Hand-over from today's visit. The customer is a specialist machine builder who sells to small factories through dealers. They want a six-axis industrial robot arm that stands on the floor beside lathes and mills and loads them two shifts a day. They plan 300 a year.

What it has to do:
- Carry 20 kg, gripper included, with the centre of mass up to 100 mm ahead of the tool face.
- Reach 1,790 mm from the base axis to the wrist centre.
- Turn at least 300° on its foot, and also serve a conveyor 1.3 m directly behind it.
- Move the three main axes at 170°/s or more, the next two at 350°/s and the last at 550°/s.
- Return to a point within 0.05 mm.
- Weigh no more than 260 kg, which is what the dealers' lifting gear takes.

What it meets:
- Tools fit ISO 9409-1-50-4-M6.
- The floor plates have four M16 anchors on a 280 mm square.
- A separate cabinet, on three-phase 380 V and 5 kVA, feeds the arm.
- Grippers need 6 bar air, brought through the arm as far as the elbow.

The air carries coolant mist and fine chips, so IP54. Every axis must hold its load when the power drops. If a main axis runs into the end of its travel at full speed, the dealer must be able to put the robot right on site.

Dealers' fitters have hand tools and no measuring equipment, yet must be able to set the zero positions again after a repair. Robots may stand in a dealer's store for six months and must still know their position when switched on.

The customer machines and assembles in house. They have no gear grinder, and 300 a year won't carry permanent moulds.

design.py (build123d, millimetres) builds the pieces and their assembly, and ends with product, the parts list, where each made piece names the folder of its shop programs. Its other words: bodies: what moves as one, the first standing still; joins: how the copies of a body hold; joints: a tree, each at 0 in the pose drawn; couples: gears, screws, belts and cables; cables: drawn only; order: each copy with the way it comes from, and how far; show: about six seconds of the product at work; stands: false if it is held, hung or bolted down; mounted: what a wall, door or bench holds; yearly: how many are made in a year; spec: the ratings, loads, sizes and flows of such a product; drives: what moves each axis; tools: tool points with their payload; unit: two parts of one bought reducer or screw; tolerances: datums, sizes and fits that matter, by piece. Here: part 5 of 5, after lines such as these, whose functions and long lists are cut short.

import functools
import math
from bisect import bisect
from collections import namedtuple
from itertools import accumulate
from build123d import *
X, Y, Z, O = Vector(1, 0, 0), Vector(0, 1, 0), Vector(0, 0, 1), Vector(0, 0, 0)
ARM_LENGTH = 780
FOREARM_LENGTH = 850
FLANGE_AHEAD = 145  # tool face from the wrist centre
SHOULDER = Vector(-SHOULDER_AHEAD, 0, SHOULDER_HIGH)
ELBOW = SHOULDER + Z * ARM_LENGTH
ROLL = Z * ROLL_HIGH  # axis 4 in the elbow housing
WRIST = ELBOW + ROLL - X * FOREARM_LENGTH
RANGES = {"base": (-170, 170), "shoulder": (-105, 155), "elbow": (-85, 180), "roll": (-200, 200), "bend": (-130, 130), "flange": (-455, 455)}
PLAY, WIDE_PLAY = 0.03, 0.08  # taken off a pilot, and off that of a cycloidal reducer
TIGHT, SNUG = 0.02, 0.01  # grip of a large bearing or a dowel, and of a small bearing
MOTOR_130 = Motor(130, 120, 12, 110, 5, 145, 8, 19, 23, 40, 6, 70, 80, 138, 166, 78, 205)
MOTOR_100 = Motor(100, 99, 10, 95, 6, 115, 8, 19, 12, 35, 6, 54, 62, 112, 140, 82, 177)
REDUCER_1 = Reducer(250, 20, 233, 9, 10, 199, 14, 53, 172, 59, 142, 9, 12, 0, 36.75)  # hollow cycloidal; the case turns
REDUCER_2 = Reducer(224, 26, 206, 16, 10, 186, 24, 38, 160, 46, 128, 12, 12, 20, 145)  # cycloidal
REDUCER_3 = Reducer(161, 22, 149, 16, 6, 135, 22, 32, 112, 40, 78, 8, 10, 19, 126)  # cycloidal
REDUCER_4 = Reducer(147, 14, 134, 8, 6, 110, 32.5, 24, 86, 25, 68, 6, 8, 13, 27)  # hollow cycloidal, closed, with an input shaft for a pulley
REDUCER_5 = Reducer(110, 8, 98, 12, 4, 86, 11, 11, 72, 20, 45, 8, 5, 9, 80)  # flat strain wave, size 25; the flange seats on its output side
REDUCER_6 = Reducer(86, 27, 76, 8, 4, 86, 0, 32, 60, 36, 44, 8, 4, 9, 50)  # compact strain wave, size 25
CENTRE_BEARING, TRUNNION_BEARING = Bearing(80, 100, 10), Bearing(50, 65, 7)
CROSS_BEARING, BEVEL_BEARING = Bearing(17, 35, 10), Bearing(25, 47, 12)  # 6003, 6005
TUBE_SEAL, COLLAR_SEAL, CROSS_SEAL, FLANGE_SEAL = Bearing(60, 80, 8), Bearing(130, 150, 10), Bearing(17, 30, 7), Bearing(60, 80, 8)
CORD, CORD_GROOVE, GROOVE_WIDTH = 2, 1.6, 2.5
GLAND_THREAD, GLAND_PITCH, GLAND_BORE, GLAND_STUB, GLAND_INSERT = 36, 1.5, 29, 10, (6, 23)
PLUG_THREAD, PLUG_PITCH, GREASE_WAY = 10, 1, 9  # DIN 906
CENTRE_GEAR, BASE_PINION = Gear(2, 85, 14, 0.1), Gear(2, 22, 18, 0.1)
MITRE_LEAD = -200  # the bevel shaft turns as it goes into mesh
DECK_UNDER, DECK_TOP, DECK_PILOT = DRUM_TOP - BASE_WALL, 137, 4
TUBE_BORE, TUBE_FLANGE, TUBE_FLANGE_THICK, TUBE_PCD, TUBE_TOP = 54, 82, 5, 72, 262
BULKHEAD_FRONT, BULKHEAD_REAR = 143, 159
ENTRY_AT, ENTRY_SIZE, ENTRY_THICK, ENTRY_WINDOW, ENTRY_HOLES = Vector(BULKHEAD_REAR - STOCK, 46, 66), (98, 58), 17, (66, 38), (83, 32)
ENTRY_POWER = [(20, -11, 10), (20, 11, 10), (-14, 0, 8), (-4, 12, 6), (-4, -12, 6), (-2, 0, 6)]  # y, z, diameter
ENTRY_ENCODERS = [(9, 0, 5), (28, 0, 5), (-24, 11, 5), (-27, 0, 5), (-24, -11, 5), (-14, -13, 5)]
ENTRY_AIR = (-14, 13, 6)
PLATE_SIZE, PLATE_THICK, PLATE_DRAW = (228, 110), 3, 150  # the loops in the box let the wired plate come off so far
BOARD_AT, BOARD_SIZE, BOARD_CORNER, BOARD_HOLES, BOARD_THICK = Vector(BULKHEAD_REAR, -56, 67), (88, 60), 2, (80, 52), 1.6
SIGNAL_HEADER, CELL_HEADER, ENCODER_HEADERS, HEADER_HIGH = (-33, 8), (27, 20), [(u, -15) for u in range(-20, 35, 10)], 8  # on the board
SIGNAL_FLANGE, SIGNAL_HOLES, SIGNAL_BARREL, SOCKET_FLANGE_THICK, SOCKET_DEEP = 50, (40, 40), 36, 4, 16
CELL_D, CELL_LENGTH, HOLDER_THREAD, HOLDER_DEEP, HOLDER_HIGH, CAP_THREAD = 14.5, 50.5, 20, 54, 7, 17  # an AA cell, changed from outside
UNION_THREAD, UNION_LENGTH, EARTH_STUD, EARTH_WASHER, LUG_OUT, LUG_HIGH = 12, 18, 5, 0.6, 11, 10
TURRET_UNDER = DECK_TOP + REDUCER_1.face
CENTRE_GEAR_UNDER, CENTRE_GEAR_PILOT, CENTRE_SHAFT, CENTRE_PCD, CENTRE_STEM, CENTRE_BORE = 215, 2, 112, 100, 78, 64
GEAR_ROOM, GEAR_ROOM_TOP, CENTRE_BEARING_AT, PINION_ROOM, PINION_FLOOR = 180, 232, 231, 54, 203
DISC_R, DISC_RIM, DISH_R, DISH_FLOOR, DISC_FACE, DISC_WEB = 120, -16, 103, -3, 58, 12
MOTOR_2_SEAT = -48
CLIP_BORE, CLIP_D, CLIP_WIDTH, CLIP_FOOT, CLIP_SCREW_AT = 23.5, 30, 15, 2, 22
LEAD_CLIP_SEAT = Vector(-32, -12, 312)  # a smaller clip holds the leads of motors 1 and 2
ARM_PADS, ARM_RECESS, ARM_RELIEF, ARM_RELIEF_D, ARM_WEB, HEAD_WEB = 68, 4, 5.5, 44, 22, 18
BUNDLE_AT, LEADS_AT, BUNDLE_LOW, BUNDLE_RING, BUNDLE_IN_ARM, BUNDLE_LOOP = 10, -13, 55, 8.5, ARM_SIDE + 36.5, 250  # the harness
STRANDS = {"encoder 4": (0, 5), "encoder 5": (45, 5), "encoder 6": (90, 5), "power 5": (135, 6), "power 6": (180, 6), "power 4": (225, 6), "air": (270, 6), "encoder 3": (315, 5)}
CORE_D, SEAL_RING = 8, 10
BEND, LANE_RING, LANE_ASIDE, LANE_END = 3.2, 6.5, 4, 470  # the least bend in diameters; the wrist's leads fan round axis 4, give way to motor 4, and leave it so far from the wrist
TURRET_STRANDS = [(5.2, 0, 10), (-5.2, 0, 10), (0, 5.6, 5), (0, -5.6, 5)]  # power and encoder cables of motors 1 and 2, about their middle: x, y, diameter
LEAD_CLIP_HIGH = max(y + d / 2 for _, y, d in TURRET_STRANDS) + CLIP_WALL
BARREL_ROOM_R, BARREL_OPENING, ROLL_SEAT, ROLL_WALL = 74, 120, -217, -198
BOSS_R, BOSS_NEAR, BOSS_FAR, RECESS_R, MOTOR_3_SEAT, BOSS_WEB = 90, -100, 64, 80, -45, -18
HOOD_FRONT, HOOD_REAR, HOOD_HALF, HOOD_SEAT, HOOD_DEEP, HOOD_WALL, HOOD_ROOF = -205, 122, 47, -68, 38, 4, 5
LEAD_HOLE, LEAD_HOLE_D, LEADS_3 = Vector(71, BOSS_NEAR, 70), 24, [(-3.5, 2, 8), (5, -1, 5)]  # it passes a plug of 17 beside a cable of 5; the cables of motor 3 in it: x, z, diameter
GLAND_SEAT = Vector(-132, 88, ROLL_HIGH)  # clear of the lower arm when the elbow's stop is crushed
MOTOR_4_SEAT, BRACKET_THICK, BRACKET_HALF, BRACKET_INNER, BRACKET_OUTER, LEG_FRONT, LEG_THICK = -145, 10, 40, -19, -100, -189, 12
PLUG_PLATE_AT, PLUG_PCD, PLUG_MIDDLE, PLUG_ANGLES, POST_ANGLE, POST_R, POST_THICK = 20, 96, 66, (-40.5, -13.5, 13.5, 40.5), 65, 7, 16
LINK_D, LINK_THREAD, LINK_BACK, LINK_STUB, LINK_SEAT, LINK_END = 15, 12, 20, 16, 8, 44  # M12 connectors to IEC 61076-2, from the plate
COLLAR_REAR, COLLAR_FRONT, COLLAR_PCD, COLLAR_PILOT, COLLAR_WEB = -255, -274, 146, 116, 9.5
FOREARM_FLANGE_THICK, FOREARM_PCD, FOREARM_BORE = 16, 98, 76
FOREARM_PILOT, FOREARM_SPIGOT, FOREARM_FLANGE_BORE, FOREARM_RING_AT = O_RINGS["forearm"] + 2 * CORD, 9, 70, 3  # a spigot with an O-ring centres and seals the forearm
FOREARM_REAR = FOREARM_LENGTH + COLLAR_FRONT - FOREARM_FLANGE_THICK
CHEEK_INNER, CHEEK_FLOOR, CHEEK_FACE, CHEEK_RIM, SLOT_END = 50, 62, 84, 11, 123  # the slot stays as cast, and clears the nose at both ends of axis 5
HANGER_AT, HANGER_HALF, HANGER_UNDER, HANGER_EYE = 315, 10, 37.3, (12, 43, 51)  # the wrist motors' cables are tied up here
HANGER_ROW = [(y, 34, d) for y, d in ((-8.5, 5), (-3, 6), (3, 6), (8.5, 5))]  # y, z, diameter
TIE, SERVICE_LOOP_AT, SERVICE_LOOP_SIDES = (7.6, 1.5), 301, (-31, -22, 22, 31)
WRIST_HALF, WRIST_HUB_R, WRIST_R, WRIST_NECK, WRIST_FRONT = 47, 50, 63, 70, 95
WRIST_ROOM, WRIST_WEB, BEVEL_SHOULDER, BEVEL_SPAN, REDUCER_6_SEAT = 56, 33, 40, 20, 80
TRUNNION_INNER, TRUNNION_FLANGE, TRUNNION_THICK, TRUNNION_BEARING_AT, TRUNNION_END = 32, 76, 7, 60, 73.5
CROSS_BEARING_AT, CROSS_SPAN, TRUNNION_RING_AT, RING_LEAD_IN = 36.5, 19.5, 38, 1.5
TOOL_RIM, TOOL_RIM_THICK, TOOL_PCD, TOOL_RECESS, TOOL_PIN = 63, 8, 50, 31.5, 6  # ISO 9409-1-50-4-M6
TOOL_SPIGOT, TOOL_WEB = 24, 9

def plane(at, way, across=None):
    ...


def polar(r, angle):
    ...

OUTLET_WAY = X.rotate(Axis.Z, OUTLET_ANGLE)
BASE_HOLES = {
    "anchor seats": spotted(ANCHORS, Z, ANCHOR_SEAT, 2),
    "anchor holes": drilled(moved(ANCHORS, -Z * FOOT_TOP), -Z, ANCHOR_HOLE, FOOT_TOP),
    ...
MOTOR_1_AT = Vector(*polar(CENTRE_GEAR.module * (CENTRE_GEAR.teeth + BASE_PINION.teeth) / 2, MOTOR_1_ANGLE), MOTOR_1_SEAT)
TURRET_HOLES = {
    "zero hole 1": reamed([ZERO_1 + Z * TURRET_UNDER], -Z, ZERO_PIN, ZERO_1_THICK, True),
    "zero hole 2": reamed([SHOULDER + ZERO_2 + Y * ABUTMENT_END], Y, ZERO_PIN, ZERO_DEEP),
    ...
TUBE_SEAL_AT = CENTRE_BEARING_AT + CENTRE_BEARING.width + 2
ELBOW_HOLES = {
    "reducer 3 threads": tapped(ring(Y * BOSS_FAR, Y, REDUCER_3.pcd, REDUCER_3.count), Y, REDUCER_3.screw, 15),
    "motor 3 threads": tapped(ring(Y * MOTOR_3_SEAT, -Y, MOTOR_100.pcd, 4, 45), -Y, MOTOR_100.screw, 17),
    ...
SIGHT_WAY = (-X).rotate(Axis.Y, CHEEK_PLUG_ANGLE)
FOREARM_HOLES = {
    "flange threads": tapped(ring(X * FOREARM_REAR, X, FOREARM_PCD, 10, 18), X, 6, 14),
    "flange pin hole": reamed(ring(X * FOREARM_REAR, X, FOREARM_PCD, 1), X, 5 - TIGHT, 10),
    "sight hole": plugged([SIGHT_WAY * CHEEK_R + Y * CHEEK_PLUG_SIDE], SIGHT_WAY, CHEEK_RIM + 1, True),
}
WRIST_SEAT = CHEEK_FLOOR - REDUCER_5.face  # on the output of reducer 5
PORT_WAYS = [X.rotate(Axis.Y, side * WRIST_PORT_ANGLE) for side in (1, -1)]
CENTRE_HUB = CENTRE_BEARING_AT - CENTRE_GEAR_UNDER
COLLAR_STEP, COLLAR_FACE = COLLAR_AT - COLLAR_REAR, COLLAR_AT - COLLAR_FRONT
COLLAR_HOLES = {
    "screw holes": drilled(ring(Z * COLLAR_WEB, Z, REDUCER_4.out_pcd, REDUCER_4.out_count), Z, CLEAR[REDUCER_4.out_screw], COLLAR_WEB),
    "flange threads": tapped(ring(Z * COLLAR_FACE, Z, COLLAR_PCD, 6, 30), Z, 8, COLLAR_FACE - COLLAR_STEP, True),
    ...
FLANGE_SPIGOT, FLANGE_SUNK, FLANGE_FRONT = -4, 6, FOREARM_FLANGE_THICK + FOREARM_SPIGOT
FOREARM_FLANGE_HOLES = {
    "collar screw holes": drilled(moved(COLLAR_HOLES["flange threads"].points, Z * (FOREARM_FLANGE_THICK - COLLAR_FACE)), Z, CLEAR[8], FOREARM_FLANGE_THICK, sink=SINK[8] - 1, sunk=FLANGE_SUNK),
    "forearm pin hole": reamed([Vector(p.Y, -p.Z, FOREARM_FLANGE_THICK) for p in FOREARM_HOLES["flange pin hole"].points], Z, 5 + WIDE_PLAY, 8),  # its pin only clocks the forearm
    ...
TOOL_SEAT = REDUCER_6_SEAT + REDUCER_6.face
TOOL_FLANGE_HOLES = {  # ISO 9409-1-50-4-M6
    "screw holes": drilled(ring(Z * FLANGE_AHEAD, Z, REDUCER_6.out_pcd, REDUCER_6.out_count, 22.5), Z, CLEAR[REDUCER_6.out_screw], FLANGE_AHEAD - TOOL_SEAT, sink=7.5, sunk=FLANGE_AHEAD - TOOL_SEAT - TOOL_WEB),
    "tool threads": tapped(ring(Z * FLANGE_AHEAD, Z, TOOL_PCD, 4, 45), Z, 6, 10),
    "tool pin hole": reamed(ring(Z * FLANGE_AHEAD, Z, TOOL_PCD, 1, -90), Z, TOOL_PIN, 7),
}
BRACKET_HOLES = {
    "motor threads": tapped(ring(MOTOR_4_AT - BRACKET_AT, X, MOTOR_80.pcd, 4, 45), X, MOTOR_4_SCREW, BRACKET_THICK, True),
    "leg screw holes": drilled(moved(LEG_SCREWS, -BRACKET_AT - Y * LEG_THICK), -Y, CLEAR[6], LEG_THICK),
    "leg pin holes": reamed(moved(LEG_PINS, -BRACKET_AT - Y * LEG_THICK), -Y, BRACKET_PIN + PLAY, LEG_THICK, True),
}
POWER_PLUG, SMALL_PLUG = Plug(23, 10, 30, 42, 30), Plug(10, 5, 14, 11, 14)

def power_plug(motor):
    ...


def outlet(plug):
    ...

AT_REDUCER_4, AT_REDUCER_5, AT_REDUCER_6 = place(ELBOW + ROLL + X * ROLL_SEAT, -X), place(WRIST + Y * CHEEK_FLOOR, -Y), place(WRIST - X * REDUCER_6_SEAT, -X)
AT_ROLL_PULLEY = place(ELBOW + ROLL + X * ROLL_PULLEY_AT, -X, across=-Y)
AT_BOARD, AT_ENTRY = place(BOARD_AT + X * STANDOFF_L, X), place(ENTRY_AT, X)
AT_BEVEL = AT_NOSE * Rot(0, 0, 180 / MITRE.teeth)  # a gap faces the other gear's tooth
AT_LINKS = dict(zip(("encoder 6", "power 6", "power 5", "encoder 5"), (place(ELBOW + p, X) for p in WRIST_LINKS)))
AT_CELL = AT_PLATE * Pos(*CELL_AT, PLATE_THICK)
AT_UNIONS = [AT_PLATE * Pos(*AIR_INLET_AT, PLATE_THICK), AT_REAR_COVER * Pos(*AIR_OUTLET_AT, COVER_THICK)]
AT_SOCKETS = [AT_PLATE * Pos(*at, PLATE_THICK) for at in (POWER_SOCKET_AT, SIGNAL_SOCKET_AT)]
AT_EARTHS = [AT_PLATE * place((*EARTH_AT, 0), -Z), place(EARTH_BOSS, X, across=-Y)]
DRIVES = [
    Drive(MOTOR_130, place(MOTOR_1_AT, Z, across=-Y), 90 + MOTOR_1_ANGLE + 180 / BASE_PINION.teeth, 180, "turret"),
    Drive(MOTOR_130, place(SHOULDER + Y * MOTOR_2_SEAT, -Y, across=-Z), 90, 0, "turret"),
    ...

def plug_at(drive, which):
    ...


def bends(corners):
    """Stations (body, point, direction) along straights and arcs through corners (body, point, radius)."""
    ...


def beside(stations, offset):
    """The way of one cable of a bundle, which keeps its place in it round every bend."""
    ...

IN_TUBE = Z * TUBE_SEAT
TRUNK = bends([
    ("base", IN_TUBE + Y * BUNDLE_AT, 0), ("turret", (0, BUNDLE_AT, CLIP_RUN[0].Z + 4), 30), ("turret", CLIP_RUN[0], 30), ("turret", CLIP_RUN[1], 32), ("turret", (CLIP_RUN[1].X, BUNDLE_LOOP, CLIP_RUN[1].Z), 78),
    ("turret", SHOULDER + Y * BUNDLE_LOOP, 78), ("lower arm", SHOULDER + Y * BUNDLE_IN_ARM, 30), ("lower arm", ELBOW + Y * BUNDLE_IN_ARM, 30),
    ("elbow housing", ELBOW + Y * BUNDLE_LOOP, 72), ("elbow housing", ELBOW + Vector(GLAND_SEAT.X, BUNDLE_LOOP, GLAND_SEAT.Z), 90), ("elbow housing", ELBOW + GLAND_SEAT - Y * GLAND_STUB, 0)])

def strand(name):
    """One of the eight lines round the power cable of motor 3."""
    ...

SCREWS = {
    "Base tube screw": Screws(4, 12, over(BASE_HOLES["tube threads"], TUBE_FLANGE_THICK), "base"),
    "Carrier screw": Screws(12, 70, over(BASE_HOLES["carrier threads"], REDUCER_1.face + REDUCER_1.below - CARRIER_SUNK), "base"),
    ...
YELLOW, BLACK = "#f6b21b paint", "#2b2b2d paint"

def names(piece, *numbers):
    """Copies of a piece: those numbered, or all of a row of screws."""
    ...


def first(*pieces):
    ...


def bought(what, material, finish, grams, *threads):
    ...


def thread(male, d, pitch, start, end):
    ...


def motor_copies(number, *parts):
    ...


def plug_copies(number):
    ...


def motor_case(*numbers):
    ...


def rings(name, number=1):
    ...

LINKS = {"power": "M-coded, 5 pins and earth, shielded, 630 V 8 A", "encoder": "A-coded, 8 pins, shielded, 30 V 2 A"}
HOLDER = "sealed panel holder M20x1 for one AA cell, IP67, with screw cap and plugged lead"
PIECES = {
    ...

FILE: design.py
    "Harness bush": bought("slit multi-hole sealing insert 32 x 12 with rims, for one line of 8, four of 6 and four of 5 mm, 90 Shore A", "TPU", "black plastic", 9),
    **{name: bought("polyurethane sleeve 21.6 x 28 x 24, 90 Shore A", "TPU", "#2b2b2d plastic", 7) for name in ("Base buffer", "Shoulder buffer")},
    "Arm buffer": bought("polyurethane sleeve 25.4 x 32.4 x 12, 90 Shore A", "TPU", "#eaa816 plastic", 4),
    "Rating plate": bought("self-adhesive rating plate 90 x 50 x 1, anodised", "aluminium", "#4a4a4e paint", 12),
    "Grease plug": bought("taper screw plug DIN906 M10x1, steel, hexagon socket 5", "mild steel S235", "blackened steel", 3.9, thread(True, PLUG_THREAD, PLUG_PITCH, O, -Z * 8)),
    "Cable gland": bought("two-part cable gland M36x1.5 with sealing washer and slit multi-hole insert for one line of 8, four of 6 and four of 5 mm, IP65", "PA6", "black plastic", 45, thread(True, GLAND_THREAD, GLAND_PITCH, O, -Z * GLAND_STUB)),
    "Entry frame": bought("split cable entry frame 98 x 58 with gasket and slit grommet inserts for 13 lines, strain relief, IP65", "PA6", "black plastic", 85),
    "Power socket": bought("heavy-duty connector 16B, gasketed bulkhead housing, keyed, with four crimp modules: 18 contacts 830 V 16 A, 12 contacts 250 V 10 A, and earth terminals", "aluminium", "#8d9094 paint", 310),
    "Signal socket": bought("circular connector with gasketed square flange, 19 pins, keyed, shielded, 60 V 5 A", "aluminium", "nickel", 80),
    "Cell holder": bought(HOLDER, "PA6", "black plastic", 13, thread(True, HOLDER_THREAD, 1, O, -Z * 12), thread(False, CAP_THREAD, 1, Z * HOLDER_HIGH, O)),
    "Cell cap": bought("screw cap M17x1 of the holder, with O-ring and contact spring", "PA6", "black plastic", 4, thread(True, CAP_THREAD, 1, Z * HOLDER_HIGH, Z)),
    "Cell holder nut": bought("panel nut M20x1", "brass", "nickel", 8, thread(False, HOLDER_THREAD, 1, O, Z * 5)),
    "Backup cell": bought("primary lithium cell ER14505, size AA, 3.6 V 2.4 Ah", "steel", "#5b3f9e plastic", 18),
    "Air union": bought("push-in bulkhead union M12x1 for 6 mm hose", "brass", "nickel", 22, thread(True, UNION_THREAD, 1, O, -Z * UNION_LENGTH)),
    "Harness clip": bought("rubber-lined cable clip DIN 3016, 23 x 15, for M6", "steel", "black rubber", 14),
    "Lead clip": bought("rubber-lined cable clip DIN 3016, 17 x 15, for M6", "steel", "black rubber", 12),
    "Forearm tie": bought("cable tie 7.6 x 200", "PA6", "black plastic", 3),
    "Earth toothed washer": bought("toothed lock washer DIN 6797 A, M5", "spring steel", "zinc steel", 0.2),
    "Earth lug": bought("flag ring terminal M5 for 2.5 mm2 earth wire", "copper", "tin", 2), "Earth nut": {"bought": f"ISO4032 M{EARTH_STUD}"},
    **{name: bought("panel nut M12x1", "brass", "nickel", 5, thread(False, d, 1, O, Z * 5)) for name, d in (("Union nut", UNION_THREAD), ("Socket nut", LINK_THREAD))},
    **{f"Wrist {kind} socket": bought(f"M12 panel connector, {what}", "brass", "nickel", 18, thread(True, LINK_THREAD, 1, O, Z * LINK_STUB)) for kind, what in LINKS.items()},
    **{f"Wrist {kind} plug": bought(f"M12 cable plug, {what}", "zinc", "#232325 paint", 16, thread(False, LINK_THREAD, 1, Z * LINK_SEAT, Z * LINK_STUB)) for kind, what in LINKS.items()},
    **{name: {"bought": f"{row.standard} M{row.size}x{row.length}"} for name, row in SCREWS.items()},
}
for painted in ("Hood screw", "Forearm flange screw"):
    PIECES[painted]["finish"] = YELLOW

LINK_SOCKETS, LINK_PLUGS = ([copy for kind in LINKS for copy in names(f"Wrist {kind} {half}", 1, 2)] for half in ("socket", "plug"))
BODIES = {
    "base": first("Base"),
    "turret": [*first("Turret", "Reducer 1 case", "Case 1 O-ring", "Centre bearing outer ring", "Tube seal", "Reducer 2 case", "Case 2 O-ring"), *motor_case(1, 2), *names("Motor 130 O-ring", 1, 2), *names("Grease plug", 1, 2, 3, 4),
               *first("Harness clip", "Lead clip"), *names("Shoulder buffer", 1, 2), *names("Shoulder stop pin", 1, 2)],
    "lower arm": [*first("Lower arm", "Reducer 2 output", "Output 2 O-ring", "Reducer 3 output", "Output 3 O-ring", "Hub cover", "Middle cover", "Head cover", "Hub gasket", "Middle gasket", "Head gasket"),
                  "Arm buffer-1", "Crush ring-1", "Harness clip-2", *names("Grease plug", 7, 8), *names("Arm grommet", 1, 2), *names("Harness bush", 1, 2)],
    "elbow housing": [*first("Elbow housing", "Reducer 3 case", "Case 3 O-ring", "Motor 100 O-ring", "Grommet", "Hood", "Hood gasket", "Rear cover", "Rear gasket", "Roll motor bracket", "Reducer 4 housing", "Collar seal", "Roll belt"),
                      *motor_case(3, 4), *names("Bracket pin", 1, 2), *names("Motor 4 washer", 1, 2, 3, 4), *names("Grease plug", 5, 6), "Cable gland-1", "Air union-2", "Union nut-2",
                      "Plug plate-1", *LINK_SOCKETS, *LINK_PLUGS, *names("Socket nut", 1, 2, 3, 4)],
    "forearm": [*first("Forearm", "Reducer 4 output", "Collar", "Roll cable tube", "Forearm flange", "Forearm O-ring", "Forearm tie", "Reducer 5 housing", "Bearing ring", "Trunnion bearing outer ring", "Bend belt", "Flange belt"), *motor_case(5, 6),
                *names("Forearm pin", 1, 2), *names("Side gasket", 1, 2), *names("Side cover", 1, 2), *names("Motor plate", 1, 2), *names("Motor plate washer", *range(1, 9)), "Grease plug-11"],
    "wrist": [*first("Wrist body", "Reducer 5 output", "Trunnion", "Trunnion bearing inner ring", "Cross circlip", "Cross seal", "Bevel circlip", "Reducer 6 housing", "Nose", "Flange seal"),
              *first("Output 5 O-ring", "Trunnion O-ring", "Housing 6 O-ring", "Cross shim", "Bevel shim"), *names("Grease plug", 9, 10), *names("Cross bearing outer ring", 1, 2), *names("Bevel bearing outer ring", 1, 2)],
    "tool flange": first("Tool flange", "Reducer 6 output", "Output 6 O-ring"),
    "centre gear": first("Centre gear", "Reducer 1 input", "Centre bearing inner ring"),
    "rotor 1": [*motor_copies(1, "rotor"), "Base pinion-1", "Pinion washer-1"],
    "rotor 2": [*motor_copies(2, "rotor"), "Reducer 2 input gear-1"],
    "rotor 3": [*motor_copies(3, "rotor"), "Reducer 3 input gear-1"],
    "roll input": first("Roll pulley", "Reducer 4 input"),
    "rotor 4": [*motor_copies(4, "rotor"), "Roll motor pulley-1", "Pinion washer-2"],
    "bend input": first("Reducer 5 input", "Pulley", "Stub washer"),
    "rotor 5": [*motor_copies(5, "rotor"), "Pulley-2", "Stub washer-2"],
    "bevel shaft": [*first("Bevel shaft", "Reducer 6 input"), "Left-hand mitre gear-1", "Mitre shim-2", *names("Stub washer", 6, 7), *names("Key", 3, 4), *names("Bevel bearing inner ring", 1, 2)],
    "cross shaft": [*first("Cross shaft", "Mitre gear", "Mitre shim"), "Pulley-3", *names("Stub washer", 3, 5), *names("Key", 1, 2), *names("Cross bearing inner ring", 1, 2)],
    "rotor 6": [*motor_copies(6, "rotor"), "Pulley-4", "Stub washer-4"],
}
for screw_name, screw_row in SCREWS.items():
    for index, copy_name in enumerate(names(screw_name)):
        BODIES[screw_row.body if isinstance(screw_row.body, str) else screw_row.body[index]].append(copy_name)


def hinge(name, on, moves, at, axis):
    return {"name": name, "type": "hinge", "on": on, "moves": moves, "at": at, "axis": axis, **({"range": RANGES[name]} if name in RANGES else {})}


def put(copies, way=None, travel=40):
    return {"put": [copies] if isinstance(copies, str) else copies, **({"from": way, "travel": travel} if way else {})}


def drive_in(name, *numbers):
    """A step for screws, which come along their own axis."""
    row = SCREWS[name]
    way = Plane(row.places[numbers[0] - 1 if numbers else 0]).z_dir
    return put(names(name, *numbers), Vector(*(round(v) for v in way)), row.length + 5)


def group(name, *steps):
    return {"group": name, "steps": list(steps)}


def motor_group(number, *steps):
    side = Plane(DRIVES[number - 1].at).x_dir
    return group(f"motor {number}", put(motor_copies(number)), put(plug_copies(number), Vector(*(round(v) for v in side)), 20), *steps)


def input_gear(number):
    return put(f"Reducer {number} input gear-1", Y), put(f"Input gear screw, thread lock-{number - 1}", Y, 130)


def wrist_motor(number, side):
    k, way = number - 4, Y * side
    four = range(4 * k - 3, 4 * k + 1)
    return [motor_group(number, put(f"Motor plate-{k}", way, 30), drive_in("Wrist motor screw", *four)), put(f"@motor {number}", way, 140),
            put(names("Motor plate washer", *four), way, 30), drive_in("Motor plate screw", *four),
            group(f"belt {number}", put("Bend belt-1" if side > 0 else "Flange belt-1"), put(names("Pulley", 2 * k - 1, 2 * k), way, 20)), put(f"@belt {number}", way, 30),
            put(names("Stub washer", 2 * k - 1, 2 * k), way, 20), drive_in("Stub screw, thread lock", 2 * k - 1, 2 * k),
            put(f"Side gasket-{k}", way, 20), put(f"Side cover-{k}", way, 30), drive_in("Side cover screw", *range(8 * k - 7, 8 * k + 1))]


# The screws of all covers on gaskets go in with thread lock, and the gear rooms are filled with grease before their plugs are tightened.
ORDER = [
    put("Base-1"), put("Tube O-ring-1", Z, 50), put("Base cable tube-1", Z, 50), drive_in("Base tube screw"), put("Stop pin-1", Z, 55), put("Base buffer-1", Z, 30),
    put("Grease plug-12", OUTLET_WAY, 15), put("Rating plate-1", -Y, 10),
    group("reducer 1", put(first("Reducer 1 carrier", "Reducer 1 case", "Reducer 1 input")), put("Carrier 1 O-ring-1", -Z, 10), put("Case 1 O-ring-1", Z, 30)),
    put("@reducer 1", Z, 130), drive_in("Carrier screw"), put("Centre gear-1", Z, 60), drive_in("Centre gear screw, thread lock"), put(rings("Centre bearing"), Z),
    group("turret", put("Turret-1"), put("Tube seal-1", -Z, 80), put(names("Shoulder stop pin", 1, 2), Y, 55), put(names("Shoulder buffer", 1, 2), Y, 30)),
    put("@turret", Z, 100), drive_in("Turret screw"), put("Lead clip-1", -Y, 60), drive_in("Clip screw", 2),
    motor_group(1, put("Motor 130 O-ring-1", -Z), put("Base pinion-1", -Z), put("Pinion washer-1", -Z), drive_in("Pinion screw, thread lock", 1)), put("@motor 1", Z, 60), drive_in("Turret motor screw, thread lock", 1, 2, 3, 4),
    group("reducer 2", put(first("Reducer 2 case", "Reducer 2 output")), put("Case 2 O-ring-1", -Y, 110), put("Output 2 O-ring-1", Y, 10)),
    put("@reducer 2", Y, 150), drive_in("Reducer 2 screw"), put(names("Grease plug", 1, 2, 3, 4), -Y, 20), put("Harness clip-1", Y, 60), drive_in("Clip screw", 1),
    motor_group(2, put("Motor 130 O-ring-2", Y, 50), *input_gear(2)), put("@motor 2", -Y, 160), drive_in("Turret motor screw, thread lock", 5, 6, 7, 8),
    group("lower arm", put("Lower arm-1"), put("Arm buffer-1", -Y, 20), put("Crush ring-1", -Y, 20), put("Harness clip-2", Y, 60), drive_in("Clip screw", 3), put(names("Grease plug", 7, 8), Y, 60)), put("@lower arm", Y), drive_in("Hub screw"),
    group("elbow", put("Elbow housing-1"), put("Case 3 O-ring-1", Y), put(first("Reducer 3 case", "Reducer 3 output"), Y, 140), drive_in("Reducer 3 screw"), put("Output 3 O-ring-1", Y, 10),
          put(names("Grease plug", 5, 6), -Y, 70), put("Cable gland-1", Y, 20)),
    put("@elbow", -Y), drive_in("Head screw"), motor_group(3, put("Motor 100 O-ring-1", Y, 45), *input_gear(3)), put("@motor 3", -Y, 210), drive_in("Motor 3 screw"),
    group("reducer 4", put(first("Reducer 4 housing", "Reducer 4 output", "Reducer 4 input")), put("Roll pulley-1", X, 20), drive_in("Roll pulley screw, thread lock")),
    put("@reducer 4", -X, 100), drive_in("Reducer 4 screw"), put("Collar seal-1", -X, 20),
    group("collar", put("Collar-1"), put("Forearm pin-1", -X, 20)), put("@collar", -X, 20), drive_in("Collar screw"),
    group("roll belt", put("Roll belt-1"), put("Roll motor pulley-1", -X, 20)),
    motor_group(4, put("Roll motor bracket-1", -X, 50), put(names("Motor 4 washer", 1, 2, 3, 4), X, 140), drive_in("Motor 4 screw"), put("@roll belt", -X), put("Pinion washer-2", -X), drive_in("Pinion screw, thread lock", 2)),
    {"put": ["@motor 4"], "path": [X * 22, -Y * 140]}, put(names("Bracket pin", 1, 2), -Y, 25), drive_in("Bracket screw"), put("Roll cable tube-1", -X, 125), drive_in("Roll tube screw, thread lock"),
    group("forearm flange", put("Forearm flange-1"), put("Forearm O-ring-1", -X, 15)),
    group("forearm", put("Forearm-1"), put("Forearm pin-2", X, 20), put("@forearm flange", X, 20), drive_in("Forearm screw"), put("Grease plug-11", SIGHT_WAY, 15)), put("@forearm", -X, 20),
    *[{"put": names("Forearm flange screw", *half), "path": [-X * 35, way * 120]} for half, way in (((1, 2, 3), -Z), ((4, 5, 6), Z))],
    group("wrist body", put("Wrist body-1"), *[put(plug, way, 15) for plug, way in zip(names("Grease plug", 9, 10), PORT_WAYS)]), put("@wrist body", -X, 130),
    group("reducer 5", put(first("Reducer 5 housing", "Reducer 5 output", "Reducer 5 input")), put("Output 5 O-ring-1", -Y, 10)), put("@reducer 5", Y, 60), drive_in("Cheek screw", *range(1, 13)), drive_in("Wrist screw"),
    group("cross shaft", put("Cross shaft-1"), put(rings("Cross bearing", 1), Y), put(rings("Cross bearing", 2), -Y), put("Trunnion-1", -Y, 70), put("Trunnion O-ring-1", Y, 35), put("Cross shim-1", Y, 30), put("Cross circlip-1", Y, 30),
          put("Cross seal-1", -Y, 25), put("Mitre shim-1", Y, 25), put(names("Key", 1, 2), X, 10), put("Mitre gear-1", Y, 25), put("Stub washer-5", Y, 10), drive_in("Stub screw, thread lock", 5)),
    put("@cross shaft", -Y, 90), drive_in("Trunnion screw"), put(rings("Trunnion bearing"), -Y), put("Bearing ring-1", -Y, 45), drive_in("Cheek screw", *range(13, 19)),
    group("bevel shaft", put("Bevel shaft-1"), put(rings("Bevel bearing", 1), X, 45), put(rings("Bevel bearing", 2), -X, 45), put("Mitre shim-2", X, 25), put(names("Key", 3, 4), Plane(AT_BEVEL).x_dir, 15),
          put("Left-hand mitre gear-1", X, 25), put("Stub washer-6", X, 10), drive_in("Stub screw, thread lock", 6)),
    {**put("@bevel shaft", -X, 100), "lead": MITRE_LEAD, "at": WRIST}, put("Bevel shim-1", -X), put("Bevel circlip-1", -X), put("Housing 6 O-ring-1", -X, 30), put(first("Reducer 6 housing", "Reducer 6 output", "Reducer 6 input"), -X, 30), drive_in("Reducer 6 screw"),
    put("Stub washer-7", -X, 30), put("Stub screw, thread lock-7", -X, 40), put("Output 6 O-ring-1", -X, 10),
    group("nose", put("Nose-1"), put("Flange seal-1", X)), put("@nose", -X, 30), drive_in("Nose screw"), put("Tool flange-1", -X, 30), drive_in("Tool flange screw"),
    {"put": ["Forearm tie-1"], "in_place": "tied"}, *wrist_motor(5, 1), *wrist_motor(6, -1), put("Grommet-1", -Y, 20),
    group("plug plate", put("Plug plate-1"), put(LINK_SOCKETS, -X, 20), put(names("Socket nut", 1, 2, 3, 4), X, 20)), put("@plug plate", X, 100), drive_in("Plug plate screw, thread lock"), put(LINK_PLUGS, X, 70),
    put("Rear gasket-1", X, 10), group("rear cover", put("Rear cover-1"), put("Air union-2", X, 25), put("Union nut-2", -X, 25)), put("@rear cover", X, 30), drive_in("Rear cover screw"),
    put("Hood gasket-1", -Y, 50), put("Hood-1", -Y, 50), drive_in("Hood screw"), put(first("Hub gasket", "Middle gasket", "Head gasket"), Y, 10),
    put(first("Hub cover", "Middle cover", "Head cover"), Y, 10), drive_in("Arm cover screw"),
    *[step for k in (1, 2) for step in (group(f"grommet {k}", put(f"Harness bush-{k}"), put(f"Arm grommet-{k}", Y, 15)), put(f"@grommet {k}", Y, 15))],
    put(names("Standoff", 1, 2, 3, 4), X, 110), put("Encoder board-1", X, 100), drive_in("Board screw, thread lock"), put("Entry frame-1", X, 110), drive_in("Entry screw"),
    group("connector plate", put("Connector plate-1"), put(first("Power socket", "Signal socket", "Air union", "Cell holder"), X, 60), drive_in("Socket screw, thread lock"), put(first("Cell holder nut", "Union nut"), -X, 60),
          drive_in("Earth screw"), put("Earth toothed washer-1", -X, 15), put("Earth lug-1", -X, 15), put("Earth nut-1", -X, 15)),
    put("Earth toothed washer-2", X, 60), put("Earth lug-2", X, 60), put("Base earth screw-1", X, 65),
    put("Plate gasket-1", X, 10), put("@connector plate", X, PLATE_DRAW), drive_in("Plate screw"), put("Backup cell-1", X, 60), put("Cell cap-1", X, 15),
]


def pilot(at, way, d, position=None):
    """A bore that centres a reducer, a motor or a bearing."""
    return {"at": at - way * 2 + plane(at, way).x_dir * d / 2, "size": "H7", "ra": 1.6, **({"position": position} if position else {})}


def spigot(z, d):
    return {"at": Vector(d / 2, 0, z), "size": "h6"}


def dowelled(*patterns, position=0.04):
    return [{"at": p - holes.way * 3, "d": holes.d, "size": "H7", "position": position} for holes in patterns for p in holes.points]


def held(seat, *features):
    """Datum A is the face through seat, B the first feature."""
    return {"general": "ISO 2768-mK", "datums": [seat, features[0]["at"]], "features": list(features)}


TOLERANCES = {
    "Base": held(Vector(0, REDUCER_1.output / 2 - 4, DECK_TOP), pilot(Z * (DECK_TOP + DECK_PILOT), Z, REDUCER_1.output), *dowelled(BASE_HOLES["zero hole"])),
    "Turret": held(Vector(-REDUCER_1.pcd / 2, 0, TURRET_UNDER), pilot(Z * TURRET_UNDER, -Z, REDUCER_1.body), pilot(SHOULDER + Y * DISC_FACE, Y, REDUCER_2.body), pilot(SHOULDER + Y * MOTOR_2_SEAT, -Y, MOTOR_130.pilot),
                   pilot(MOTOR_1_AT, Z, MOTOR_130.pilot, 0.05), pilot(Z * GEAR_ROOM_TOP, -Z, CENTRE_BEARING.outer, 0.03), pilot(Z * TUBE_SEAL_AT, -Z, TUBE_SEAL.outer), *dowelled(TURRET_HOLES["zero hole 1"])),
    "Lower arm": held(Vector(0, ARM_RECESS, REDUCER_2.out_pcd / 2), pilot(O, -Y, REDUCER_2.output), pilot(Z * ARM_LENGTH, -Y, REDUCER_3.output)),
    "Elbow housing": held(Vector(REDUCER_3.body / 2 + 2, BOSS_FAR, 0), pilot(Y * BOSS_FAR, Y, REDUCER_3.body), pilot(ROLL + X * ROLL_SEAT, -X, REDUCER_4.body),
                          pilot(Y * (MOTOR_3_SEAT + GROOVE_WIDTH), -Y, MOTOR_100.pilot, 0.04), *dowelled(ELBOW_HOLES["bracket pin holes"])),
    "Wrist body": held(Vector(REDUCER_5.output / 2 - 3, WRIST_SEAT, 0), pilot(Y * WRIST_HALF, Y, REDUCER_5.output), pilot(-Y * WRIST_HALF, -Y, WRIST_ROOM, 0.04),
                       pilot(-X * REDUCER_6_SEAT, -X, BEVEL_BEARING.outer, 0.04), pilot(-X * WRIST_FRONT, -X, REDUCER_6.body, 0.04)),
    "Trunnion": held(Vector(TRUNNION_FLANGE / 2 - 2, 0, WRIST_HALF), spigot(WRIST_HALF - 2, WRIST_ROOM - PLAY), pilot(Z * CROSS_BEARING_AT, -Z, CROSS_BEARING.outer, 0.03)),
    "Bearing ring": held(Vector(0, REDUCER_5.flange / 2 - 2, CHEEK_FLOOR), spigot(CHEEK_FLOOR - 2, REDUCER_5.body - PLAY), pilot(Z * TRUNNION_BEARING_AT, -Z, TRUNNION_BEARING.outer, 0.03)),
    "Roll motor bracket": held(Vector(LEG_FRONT - MOTOR_4_SEAT + 24, HOOD_SEAT, BRACKET_HALF - 6), *dowelled(BRACKET_HOLES["leg pin holes"])),
    "Collar": held(Vector(-COLLAR_PCD / 2, 0, COLLAR_FACE), {**pilot(Z * COLLAR_FACE, Z, COLLAR_PILOT), "position": 0.04}, *dowelled(COLLAR_HOLES["pin hole"])),
    "Forearm flange": held(Vector(-COLLAR_PCD / 2, 0, 0), {"at": Vector((COLLAR_PILOT - PLAY) / 2, 0, FLANGE_SPIGOT / 2), "size": "h7", "position": 0.04},
                           {**spigot(FOREARM_FLANGE_THICK + 2, FOREARM_PILOT - PLAY), "position": 0.04}, {"at": Vector(-FOREARM_PCD / 2, 0, FOREARM_FLANGE_THICK), "place": 0.02},
                           *dowelled(FOREARM_FLANGE_HOLES["collar pin hole"], FOREARM_FLANGE_HOLES["forearm pin hole"])),
    # The joint face is cut in one pass, flat within 0.04, and in one setting with the pilot; the bores of axis 5 are placed from both.
    "Forearm": held(Vector(FOREARM_REAR, -FOREARM_PCD / 2, 0), pilot(X * FOREARM_REAR, X, FOREARM_PILOT), *dowelled(FOREARM_HOLES["flange pin hole"], position=0.06),
                    {"at": Vector(FOREARM_REAR, 0, FOREARM_PCD / 2 + 7), "place": 0.04, "ra": 1.6}, *[pilot(Y * side * CHEEK_FLOOR, Y * side, REDUCER_5.body, 0.1) for side in (1, -1)]),
    # ISO 9409-1-50-4-M6: recess H7, rim h8, pin hole H7
    "Tool flange": held(Vector(TOOL_RIM / 2 - 2, 0, FLANGE_AHEAD).rotate(Axis.Z, 90), {**pilot(Z * FLANGE_AHEAD, Z, TOOL_RECESS), "ra": 0.8}, {"at": Vector(-TOOL_RIM / 2, 0, FLANGE_AHEAD - 3), "size": "h8", "position": 0.03},
                        {**spigot(TOOL_SEAT - 1, TOOL_SPIGOT - PLAY), "position": 0.02}, {"at": Vector(0, FLANGE_SEAL.bore / 2 - 3, TOOL_SEAT), "place": 0.02}, *dowelled(TOOL_FLANGE_HOLES["tool pin hole"])),
    "Centre gear": held(Vector(0, CENTRE_PCD / 2, CENTRE_GEAR_PILOT), {"at": Vector(CENTRE_SHAFT / 2, 0, 1), "size": "H6"}, {**spigot(CENTRE_HUB + 3, CENTRE_BEARING.bore + TIGHT), "size": "h5", "position": 0.02}),
}


# ---------------------------------------------------------------- harness
# It is made and tested on the bench in two parts: from the base to the elbow, and from the plug plate there to the wrist motors. Its connector modules, small plugs, M12 sockets
# and the crimped inserts of the M23 plugs pass every opening one by one; entry frame, grommets, bushes and gland are split.
# The cables are thin-walled ETFE robot cables for 360 degrees of twist a metre, laid untwisted at the middle of each range. Between the seals they lie greased in braided sleeves, which aren't drawn
# Free between its grips: axis 1, 0.7 m from entry frame to turret clips; axis 2, 0.78 m on to the clip in the arm; axis 3, 0.77 m on to the gland; axis 4, 0.66 m from the plugs to the tie in the forearm.
def onward(stations, body, ahead, r, *points):
    """A lead that leaves the bundle: straight ahead, then round corners of radius r to its plug."""
    _, start, way = stations[-1]
    return stations + bends([(body, p, r) for p in (start, start + way * ahead, *points)])[1:]


def plug_end(number, which):
    return Plane(plug_at(DRIVES[number - 1], which)).from_local_coords(outlet(SMALL_PLUG if which else power_plug(DRIVES[number - 1].motor)))


def behind(number, which, distance):
    """The last corner of a lead, and its plug."""
    return plug_end(number, which) + Plane(plug_at(DRIVES[number - 1], which)).x_dir * distance, plug_end(number, which)


LEAD_CLIP = LEAD_CLIP_SEAT + Vector(CLIP_SCREW_AT, -LEAD_CLIP_HIGH, 0)
IN_DRUM = bends([("base", IN_TUBE, 0), *[("base", (x, y, BUNDLE_LOW), r) for x, y, r in ((0, 0, 45), (-92, 0, 45), (-92, 92, 45), (10, 92, 90), (55, 70, 0))]])

TO_MOTORS = bends([("base", IN_TUBE + Y * LEADS_AT, 0), ("turret", (0, LEADS_AT, TUBE_TOP - 8), 60), ("turret", LEAD_CLIP - Z * 20, 60), ("turret", LEAD_CLIP + Z * CLIP_WIDTH / 2, 0)])


def lead_way(which, *depths):
    """Corners on the line of a hole of the grommet."""
    x, z, _ = LEADS_3[which]
    return [ELBOW + LEAD_HOLE + Vector(x, y, z) for y in depths]


def turret_strand(number):
    return beside(TO_MOTORS, Vector(*TURRET_STRANDS[number][:2]))


def tied_up(place_in_row):
    """Through the tie in the forearm, then once round a service loop, so that the motor is plugged outside its window."""
    y, r, _ = HANGER_ROW[place_in_row]
    turns = [(Z.rotate(Axis.Y, -90 * k), y + (SERVICE_LOOP_SIDES[place_in_row] - y) * share) for k, share in enumerate((0.2, 0.7, 1, 1), 1)]
    return [*[("forearm", WRIST + Vector(x, y, r), -X) for x in (HANGER_AT + TIE[0], SERVICE_LOOP_AT)],
            *[("forearm", WRIST + Vector(SERVICE_LOOP_AT, side, 0) + out * r, out.rotate(Axis.Y, -90)) for out, side in turns]]


def link_end(name, z):
    return (AT_LINKS[name] * Pos(0, 0, z)).position


def in_barrel(name, ahead, *points):
    """A line from the gland on; corners that are given as numbers lie about axis 4."""
    stations, d = (strand(name), STRANDS[name][1]) if name in STRANDS else (TRUNK, CORE_D)
    return onward(stations, "elbow housing", ahead, BEND * d, *[ELBOW + ROLL + Vector(p) if isinstance(p, tuple) else p for p in points])


def to_link(name, ahead, corner, back):
    return in_barrel(name, ahead, corner, link_end(name, -LINK_BACK - back), link_end(name, -LINK_BACK))


def from_link(name, fan, *end):
    """A wrist lead: from its plug round to axis 4, along that through the tube, and on through the tie."""
    r, start, lane = BEND * STRANDS[name][1], link_end(name, LINK_END), ELBOW + ROLL + Vector(0, *polar(LANE_RING, PLUG_MIDDLE + fan))
    rear = PLUG_PLATE_AT + LINK_END + r + 1
    corners = [start, start + X * (r + 1), *[lane + Vector(x, y, 0) for x, y in ((rear, LANE_ASIDE), (-80, LANE_ASIDE), (-130, 0))]]
    return [*bends([*[("elbow housing", p, r) for p in corners], ("forearm", lane + X * (LANE_END - FOREARM_LENGTH), 0)]), *end]


# The leads of motor 4 stay plugged while it is drawn out of its window, and the air hose lets the rear cover come off 100 mm.
POWER_LEADS = [
    onward(turret_strand(0), "turret", 57, 36, *behind(1, 0, 66)),
    onward(turret_strand(1), "turret", 56, 32, *behind(2, 0, 60)),
    in_barrel("power 3", 23, (10, -25, -25), *lead_way(0, 65, -41), *behind(3, 0, 39)),
    in_barrel("power 4", 23, (3, 45, -45), (-30, -15, -40), *behind(4, 0, 20)),
    to_link("power 5", 37, (-53, 20, 40), 4),
    to_link("power 6", 17, (-55, 50, 30), 18),
]
ENCODER_LEADS = [
    onward(turret_strand(2), "turret", 121, 20, *behind(1, 1, 60)),
    onward(turret_strand(3), "turret", 27, 22, *behind(2, 1, 66)),
    in_barrel("encoder 3", 17, (-5, -5, -30), *lead_way(1, 68, -30), *behind(3, 1, 62)),
    in_barrel("encoder 4", 10, (-110, 10, -30), (25, 15, -30), *behind(4, 1, 23)),
    to_link("encoder 5", 18, (-90, 20, 10), 6),
    to_link("encoder 6", 5, (GLAND_SEAT.X - 5, 40, 20), 82),
]
WRIST_LEADS = {
    "power 5": from_link("power 5", 30, *tied_up(1), ("forearm", plug_end(6, 0) + Vector(-18, -20, 2), -X), ("forearm", plug_end(5, 0), -X)),
    "power 6": from_link("power 6", -30, *tied_up(2), ("forearm", plug_end(6, 0), -X)),
    "encoder 5": from_link("encoder 5", 90, *tied_up(0), *[("forearm", plug_end(5, 1) + Vector(p), -X) for p in ((75, 6, 3), (35, 0, 3), (0, 0, 0))]),
    "encoder 6": from_link("encoder 6", -90, *tied_up(3), ("forearm", plug_end(6, 1), -X)),
}
AIR_ENDS = [(at * Pos(0, 0, -UNION_LENGTH)).position for at in AT_UNIONS]
AIR_HOSE = in_barrel("air", 15, (-55, 40, -40), (-32, 25, -12), (10, -60, -10), (40, -6, -35), AIR_ENDS[1] - X * 22, AIR_ENDS[1])
EARTH_ENDS = [(at * Pos(LUG_OUT, 0, EARTH_WASHER + LUG_HIGH)).position for at in AT_EARTHS]
POWER_PINS, SIGNAL_PINS = ((at * Pos(0, 0, -SOCKET_DEEP)).position for at in AT_SOCKETS)
POWER_ENDS = [POWER_PINS + Vector(0, y, z) for y, z in ((-30, 7), (-18, 10), (24, 3), (12, 11), (-5, 4), (-3, 13))]
EARTH_PINS = [POWER_PINS + Vector(0, -39, z) for z in (-8, 8)]
# The ways across the box: so far along x from the start, round these corners, and so far along x to the end.
# Every line from the plate lies in a service loop, so that the plate is wired, and the board plugged, with the plate drawn off; the base's earth wire is the last to pull.
POWER_LOOPS = [(-61, (205, -15, 90), (235, 50, 136), -57), (-43, (225, -40, 0), (240, 20, 75), -40), (-45, (260, 75, 25), (225, 79, 125), -21),
               (-44, (227, -25, 33), (254, 35, 113), -6), (-17, (210, -95, 35), (185, -70, 30), -28), (-38, (255, 65, 110), (195, 75, 109), -32)]
AIR_LOOP, SIGNAL_LOOP, CELL_LOOP = (-13, (155, 55, 30), (205, 60, 35), -64), (-19, (170, -57, 95), (240, -35, 50), -50), (-27, (210, 30, 30), (255, -5, 60), -6)
EARTH_LOOPS = [(-10, (225, 0, 60), 10), (-45, (201, -85, 55), (230, -45, 30), -15)]
ENCODER_WAYS = [(17, (210, 10, 55), -24), (11, (220, -15, 35), -24), (20, (200, -40, 70), -16), (26, (190, -15, 70), -19), (22, (195, -5, 50), -12), (13, (205, -5, 70), -18)]


def header(at):
    return (AT_BOARD * Pos(*at, BOARD_THICK + HEADER_HIGH)).position


def across_box(start, way, end, d):
    ahead, *turns, last = way
    return bends([("base", p, BEND * d) for p in (start, start + X * ahead, *turns, end - X * last, end)])


def from_box(start, way, hole, lead):
    """A line's whole way: across the box, through its hole in the entry frame, round the drum and up the tube."""
    y, z, d = hole
    in_drum = [(body, p, -along) for body, p, along in beside(IN_DRUM, lead[0][1] - IN_TUBE)[:0:-1]]
    return [*across_box(start, way, ENTRY_AT + Vector(ENTRY_THICK, y, z), d), ("base", Vector(BULKHEAD_FRONT, ENTRY_AT.Y + y, ENTRY_AT.Z + z), -X), *in_drum, *lead]


def cable(d, finish, stations):
    return {"d": d, "finish": finish, "through": [[body, point, way] for body, point, way in stations]}


# Supply rails, all from the cabinet, which is fed with three-phase 380 V, 5 kVA, and holds the main switch and the fuses:
#   Motor phases, by the power socket. Each axis has its servo drive in the cabinet and one shielded cable with three phases, earth and a brake pair.
#     On a 540 V link, by 630 V plugs: motors 1 and 2: 10 A, 30 A peak, 2.5 mm2; motor 3: 4.5 A, 14 A peak, 1.5 mm2.
#     On a 310 V link behind a 220 V transformer, by 400 V plugs: motor 4: 4.2 A, 13 A peak, 0.75 mm2; motors 5 and 6: 2.6 A, 9 A peak, 0.5 mm2.
#     The power and encoder cables of motors 5 and 6 pass the M12 plugs in the elbow, which carry their earth and shields on.
#   Brakes, 24 V, 3.4 A in all (0.9, 0.9, 0.6, 0.4, 0.3, 0.3 A), from the brake output of each drive, in the same cables. They close without current.
#   Encoders, 5 V, 0.6 A, by the signal socket and the encoder board: one cable to each encoder with supply, RS-485 pair to its drive, and backup.
#     Each encoder also reports the thermistor in its motor's winding.
#   Backup, 3.6 V, 0.3 mA, from the lithium cell in the connector plate, by the encoder board: it keeps the turn counts while the cabinet is off, and is changed from outside while that is on.
#   The stop buttons on cabinet and pendant open both safe-torque-off channels of all six drives and the brake supply. The arm has no fan and no other sensor.
#   Earth: the earth pin of the power socket is wired to a stud on the connector plate and to a boss in the base; each motor is earthed by its own cable.
#   Air for the tool, 6 bar: a 6 mm hose from the connector plate to the rear cover.
CABLES = [
    *[cable(hole[2], "black rubber", from_box(end, way, hole, lead)) for end, way, hole, lead in zip(POWER_ENDS, POWER_LOOPS, ENTRY_POWER, POWER_LEADS)],
    *[cable(hole[2], "black rubber", from_box(header(at), way, hole, lead)) for at, way, hole, lead in zip(ENCODER_HEADERS, ENCODER_WAYS, ENTRY_ENCODERS, ENCODER_LEADS)],
    *[cable(STRANDS[name][1], "black rubber", lead) for name, lead in WRIST_LEADS.items()],
    cable(6, "black rubber", across_box(SIGNAL_PINS, SIGNAL_LOOP, header(SIGNAL_HEADER), 6)),
    cable(ENTRY_AIR[2], "black plastic", from_box(AIR_ENDS[0], AIR_LOOP, ENTRY_AIR, AIR_HOSE)),
    cable(3, "black plastic", across_box((AT_CELL * Pos(0, 0, -HOLDER_DEEP)).position, CELL_LOOP, header(CELL_HEADER), 3)),
    *[cable(3, "#7fb52a plastic", across_box(pin, way, end, 3)) for pin, way, end in zip(EARTH_PINS, EARTH_LOOPS, EARTH_ENDS)],
]

product = {
    "name": "Six-axis industrial robot arm, 20 kg",
    "yearly": 300,
    "pieces": PIECES,
    "bodies": BODIES,
    "joins": [["Rating plate-1", "Base-1", "glue"], ["Forearm tie-1", "Forearm-1", "tie"]] + [[a, b, "press"] for a, b in [
        ("Stop pin-1", "Base-1"), ("Base buffer-1", "Stop pin-1"), ("Arm buffer-1", "Lower arm-1"), ("Crush ring-1", "Arm buffer-1"),
        *[pair for k in (1, 2) for pair in ((f"Shoulder stop pin-{k}", "Turret-1"), (f"Shoulder buffer-{k}", f"Shoulder stop pin-{k}"))],
        ("Grommet-1", "Elbow housing-1"), ("Centre bearing inner ring-1", "Centre gear-1"), ("Tube seal-1", "Turret-1"), ("Collar seal-1", "Elbow housing-1"), ("Cross seal-1", "Trunnion-1"), ("Flange seal-1", "Nose-1"),
        ("Trunnion bearing inner ring-1", "Trunnion-1"), ("Forearm pin-1", "Collar-1"), ("Forearm pin-2", "Forearm-1"),
        *[(pin, "Elbow housing-1") for pin in names("Bracket pin", 1, 2)],
        *[(f"{name} bearing inner ring-{k}", f"{name} shaft-1") for name in ("Cross", "Bevel") for k in (1, 2)]]],
    "joints": [
        hinge("base", "base", "turret", Z * TURRET_UNDER, Z),
        hinge("shoulder", "turret", "lower arm", SHOULDER + Y * DISC_FACE, -Y),
        hinge("elbow", "lower arm", "elbow housing", ELBOW + Y * BOSS_FAR, Y),
        hinge("roll", "elbow housing", "forearm", ELBOW + ROLL + X * ROLL_SEAT, -X),
        hinge("bend", "forearm", "wrist", WRIST, Y),
        hinge("flange", "wrist", "tool flange", WRIST - X * TOOL_SEAT, -X),
        hinge("centre gear", "turret", "centre gear", Z * CENTRE_GEAR_UNDER, Z),
        hinge("roll input", "elbow housing", "roll input", AT_ROLL_PULLEY.position, -X),
        hinge("bend input", "forearm", "bend input", AT_REDUCER_5.position, Y),
        hinge("bevel shaft", "wrist", "bevel shaft", WRIST - X * BEVEL_SHOULDER, -X),
        hinge("cross shaft", "wrist", "cross shaft", WRIST - Y * CROSS_BEARING_AT, -Y),
        *[hinge(f"rotor {k}", d.link, f"rotor {k}", d.at.position, axis) for k, (d, axis) in enumerate(zip(DRIVES, (Z, -Y, Y, -X, Y, -Y)), 1)],
    ],
    "couples": [
        {"follows": "centre gear", "drive": "base", "ratio": -REDUCER_1.ratio, "between": first("Reducer 1 input", "Reducer 1 carrier"), "unit": True},
        {"follows": "rotor 1", "drive": "centre gear", "ratio": -CENTRE_GEAR.teeth / BASE_PINION.teeth, "between": first("Base pinion", "Centre gear")},
        {"follows": "rotor 2", "drive": "shoulder", "ratio": REDUCER_2.ratio, "between": first("Reducer 2 input gear", "Reducer 2 output"), "unit": True},
        {"follows": "rotor 3", "drive": "elbow", "ratio": -REDUCER_3.ratio, "between": first("Reducer 3 input gear", "Reducer 3 output"), "unit": True},
        {"follows": "roll input", "drive": "roll", "ratio": REDUCER_4.ratio, "between": first("Reducer 4 input", "Reducer 4 output"), "unit": True},
        {"follows": "rotor 4", "drive": "roll input", "between": first("Roll motor pulley", "Roll pulley"), "belt": "Roll belt-1"},
        {"follows": "bend input", "drive": "bend", "ratio": -REDUCER_5.ratio, "between": first("Reducer 5 input", "Reducer 5 output"), "unit": True},
        {"follows": "rotor 5", "drive": "bend input", "between": names("Pulley", 2, 1), "belt": "Bend belt-1"},
        {"follows": "bevel shaft", "drive": "flange", "ratio": -REDUCER_6.ratio, "between": first("Reducer 6 input", "Reducer 6 output"), "unit": True},
        {"follows": "cross shaft", "drive": "bevel shaft", "ratio": -1, "between": first("Mitre gear", "Left-hand mitre gear")},
        # The cross shaft turns with the wrist when that bends, so motor 6 also follows axis 5, degree for degree
        {"follows": "rotor 6", "drive": "cross shaft", "between": names("Pulley", 4, 3), "belt": "Flange belt-1"},
    ],
    # Rated and peak torques are those of the reducers; each motor gives at least as much through its gearing.
    # The controller caps the base at 170 degrees a second, so that its stop pin can take a crash.
    "drives": [{"joint": joint, "by": motor_copies(k, "stator", "rotor"), "rated": rated, "peak": peak, "speed": speed, "brake": True, **({"with": "bend"} if joint == "flange" else {})}
               for k, (joint, rated, peak, speed) in enumerate([("base", 1176, 2940, 170), ("shoulder", 1225, 3000, 190), ("elbow", 412, 1029, 210), ("roll", 98, 245, 410), ("bend", 63, 137, 410), ("flange", 39, 98, 620)], 1)],
    "tools": [{"on": "Tool flange-1", "at": WRIST - X * FLANGE_AHEAD, "payload_kg": 20}],
    "tolerances": TOLERANCES,
    "cables": CABLES,
    "order": ORDER,
    "show": [
        {"move": {"base": -50, "shoulder": 42, "elbow": 12, "bend": -60}, "seconds": 1.3},
        {"move": {"shoulder": 58, "elbow": 14, "bend": -46, "flange": 180}, "seconds": 0.7},
        {"move": {"shoulder": 5, "elbow": 20, "bend": -100}, "seconds": 0.9},
        {"move": {"base": 65, "shoulder": 25, "elbow": 45, "roll": 150, "bend": 60, "flange": -290}, "seconds": 1.6},
        {"move": {"base": 0, "shoulder": 0, "elbow": 0, "roll": 0, "bend": 0, "flange": 0}, "seconds": 1.5},
    ],
    "stands": False,
    "mounted": ["Base-1"],
    "spec": {"grams": 235000, "volts": 380, "watts": 5000, "ip": 54, "mates": [["Tool flange-1", "PCD 50"], ["Base-1", "holes 280"]]},
}
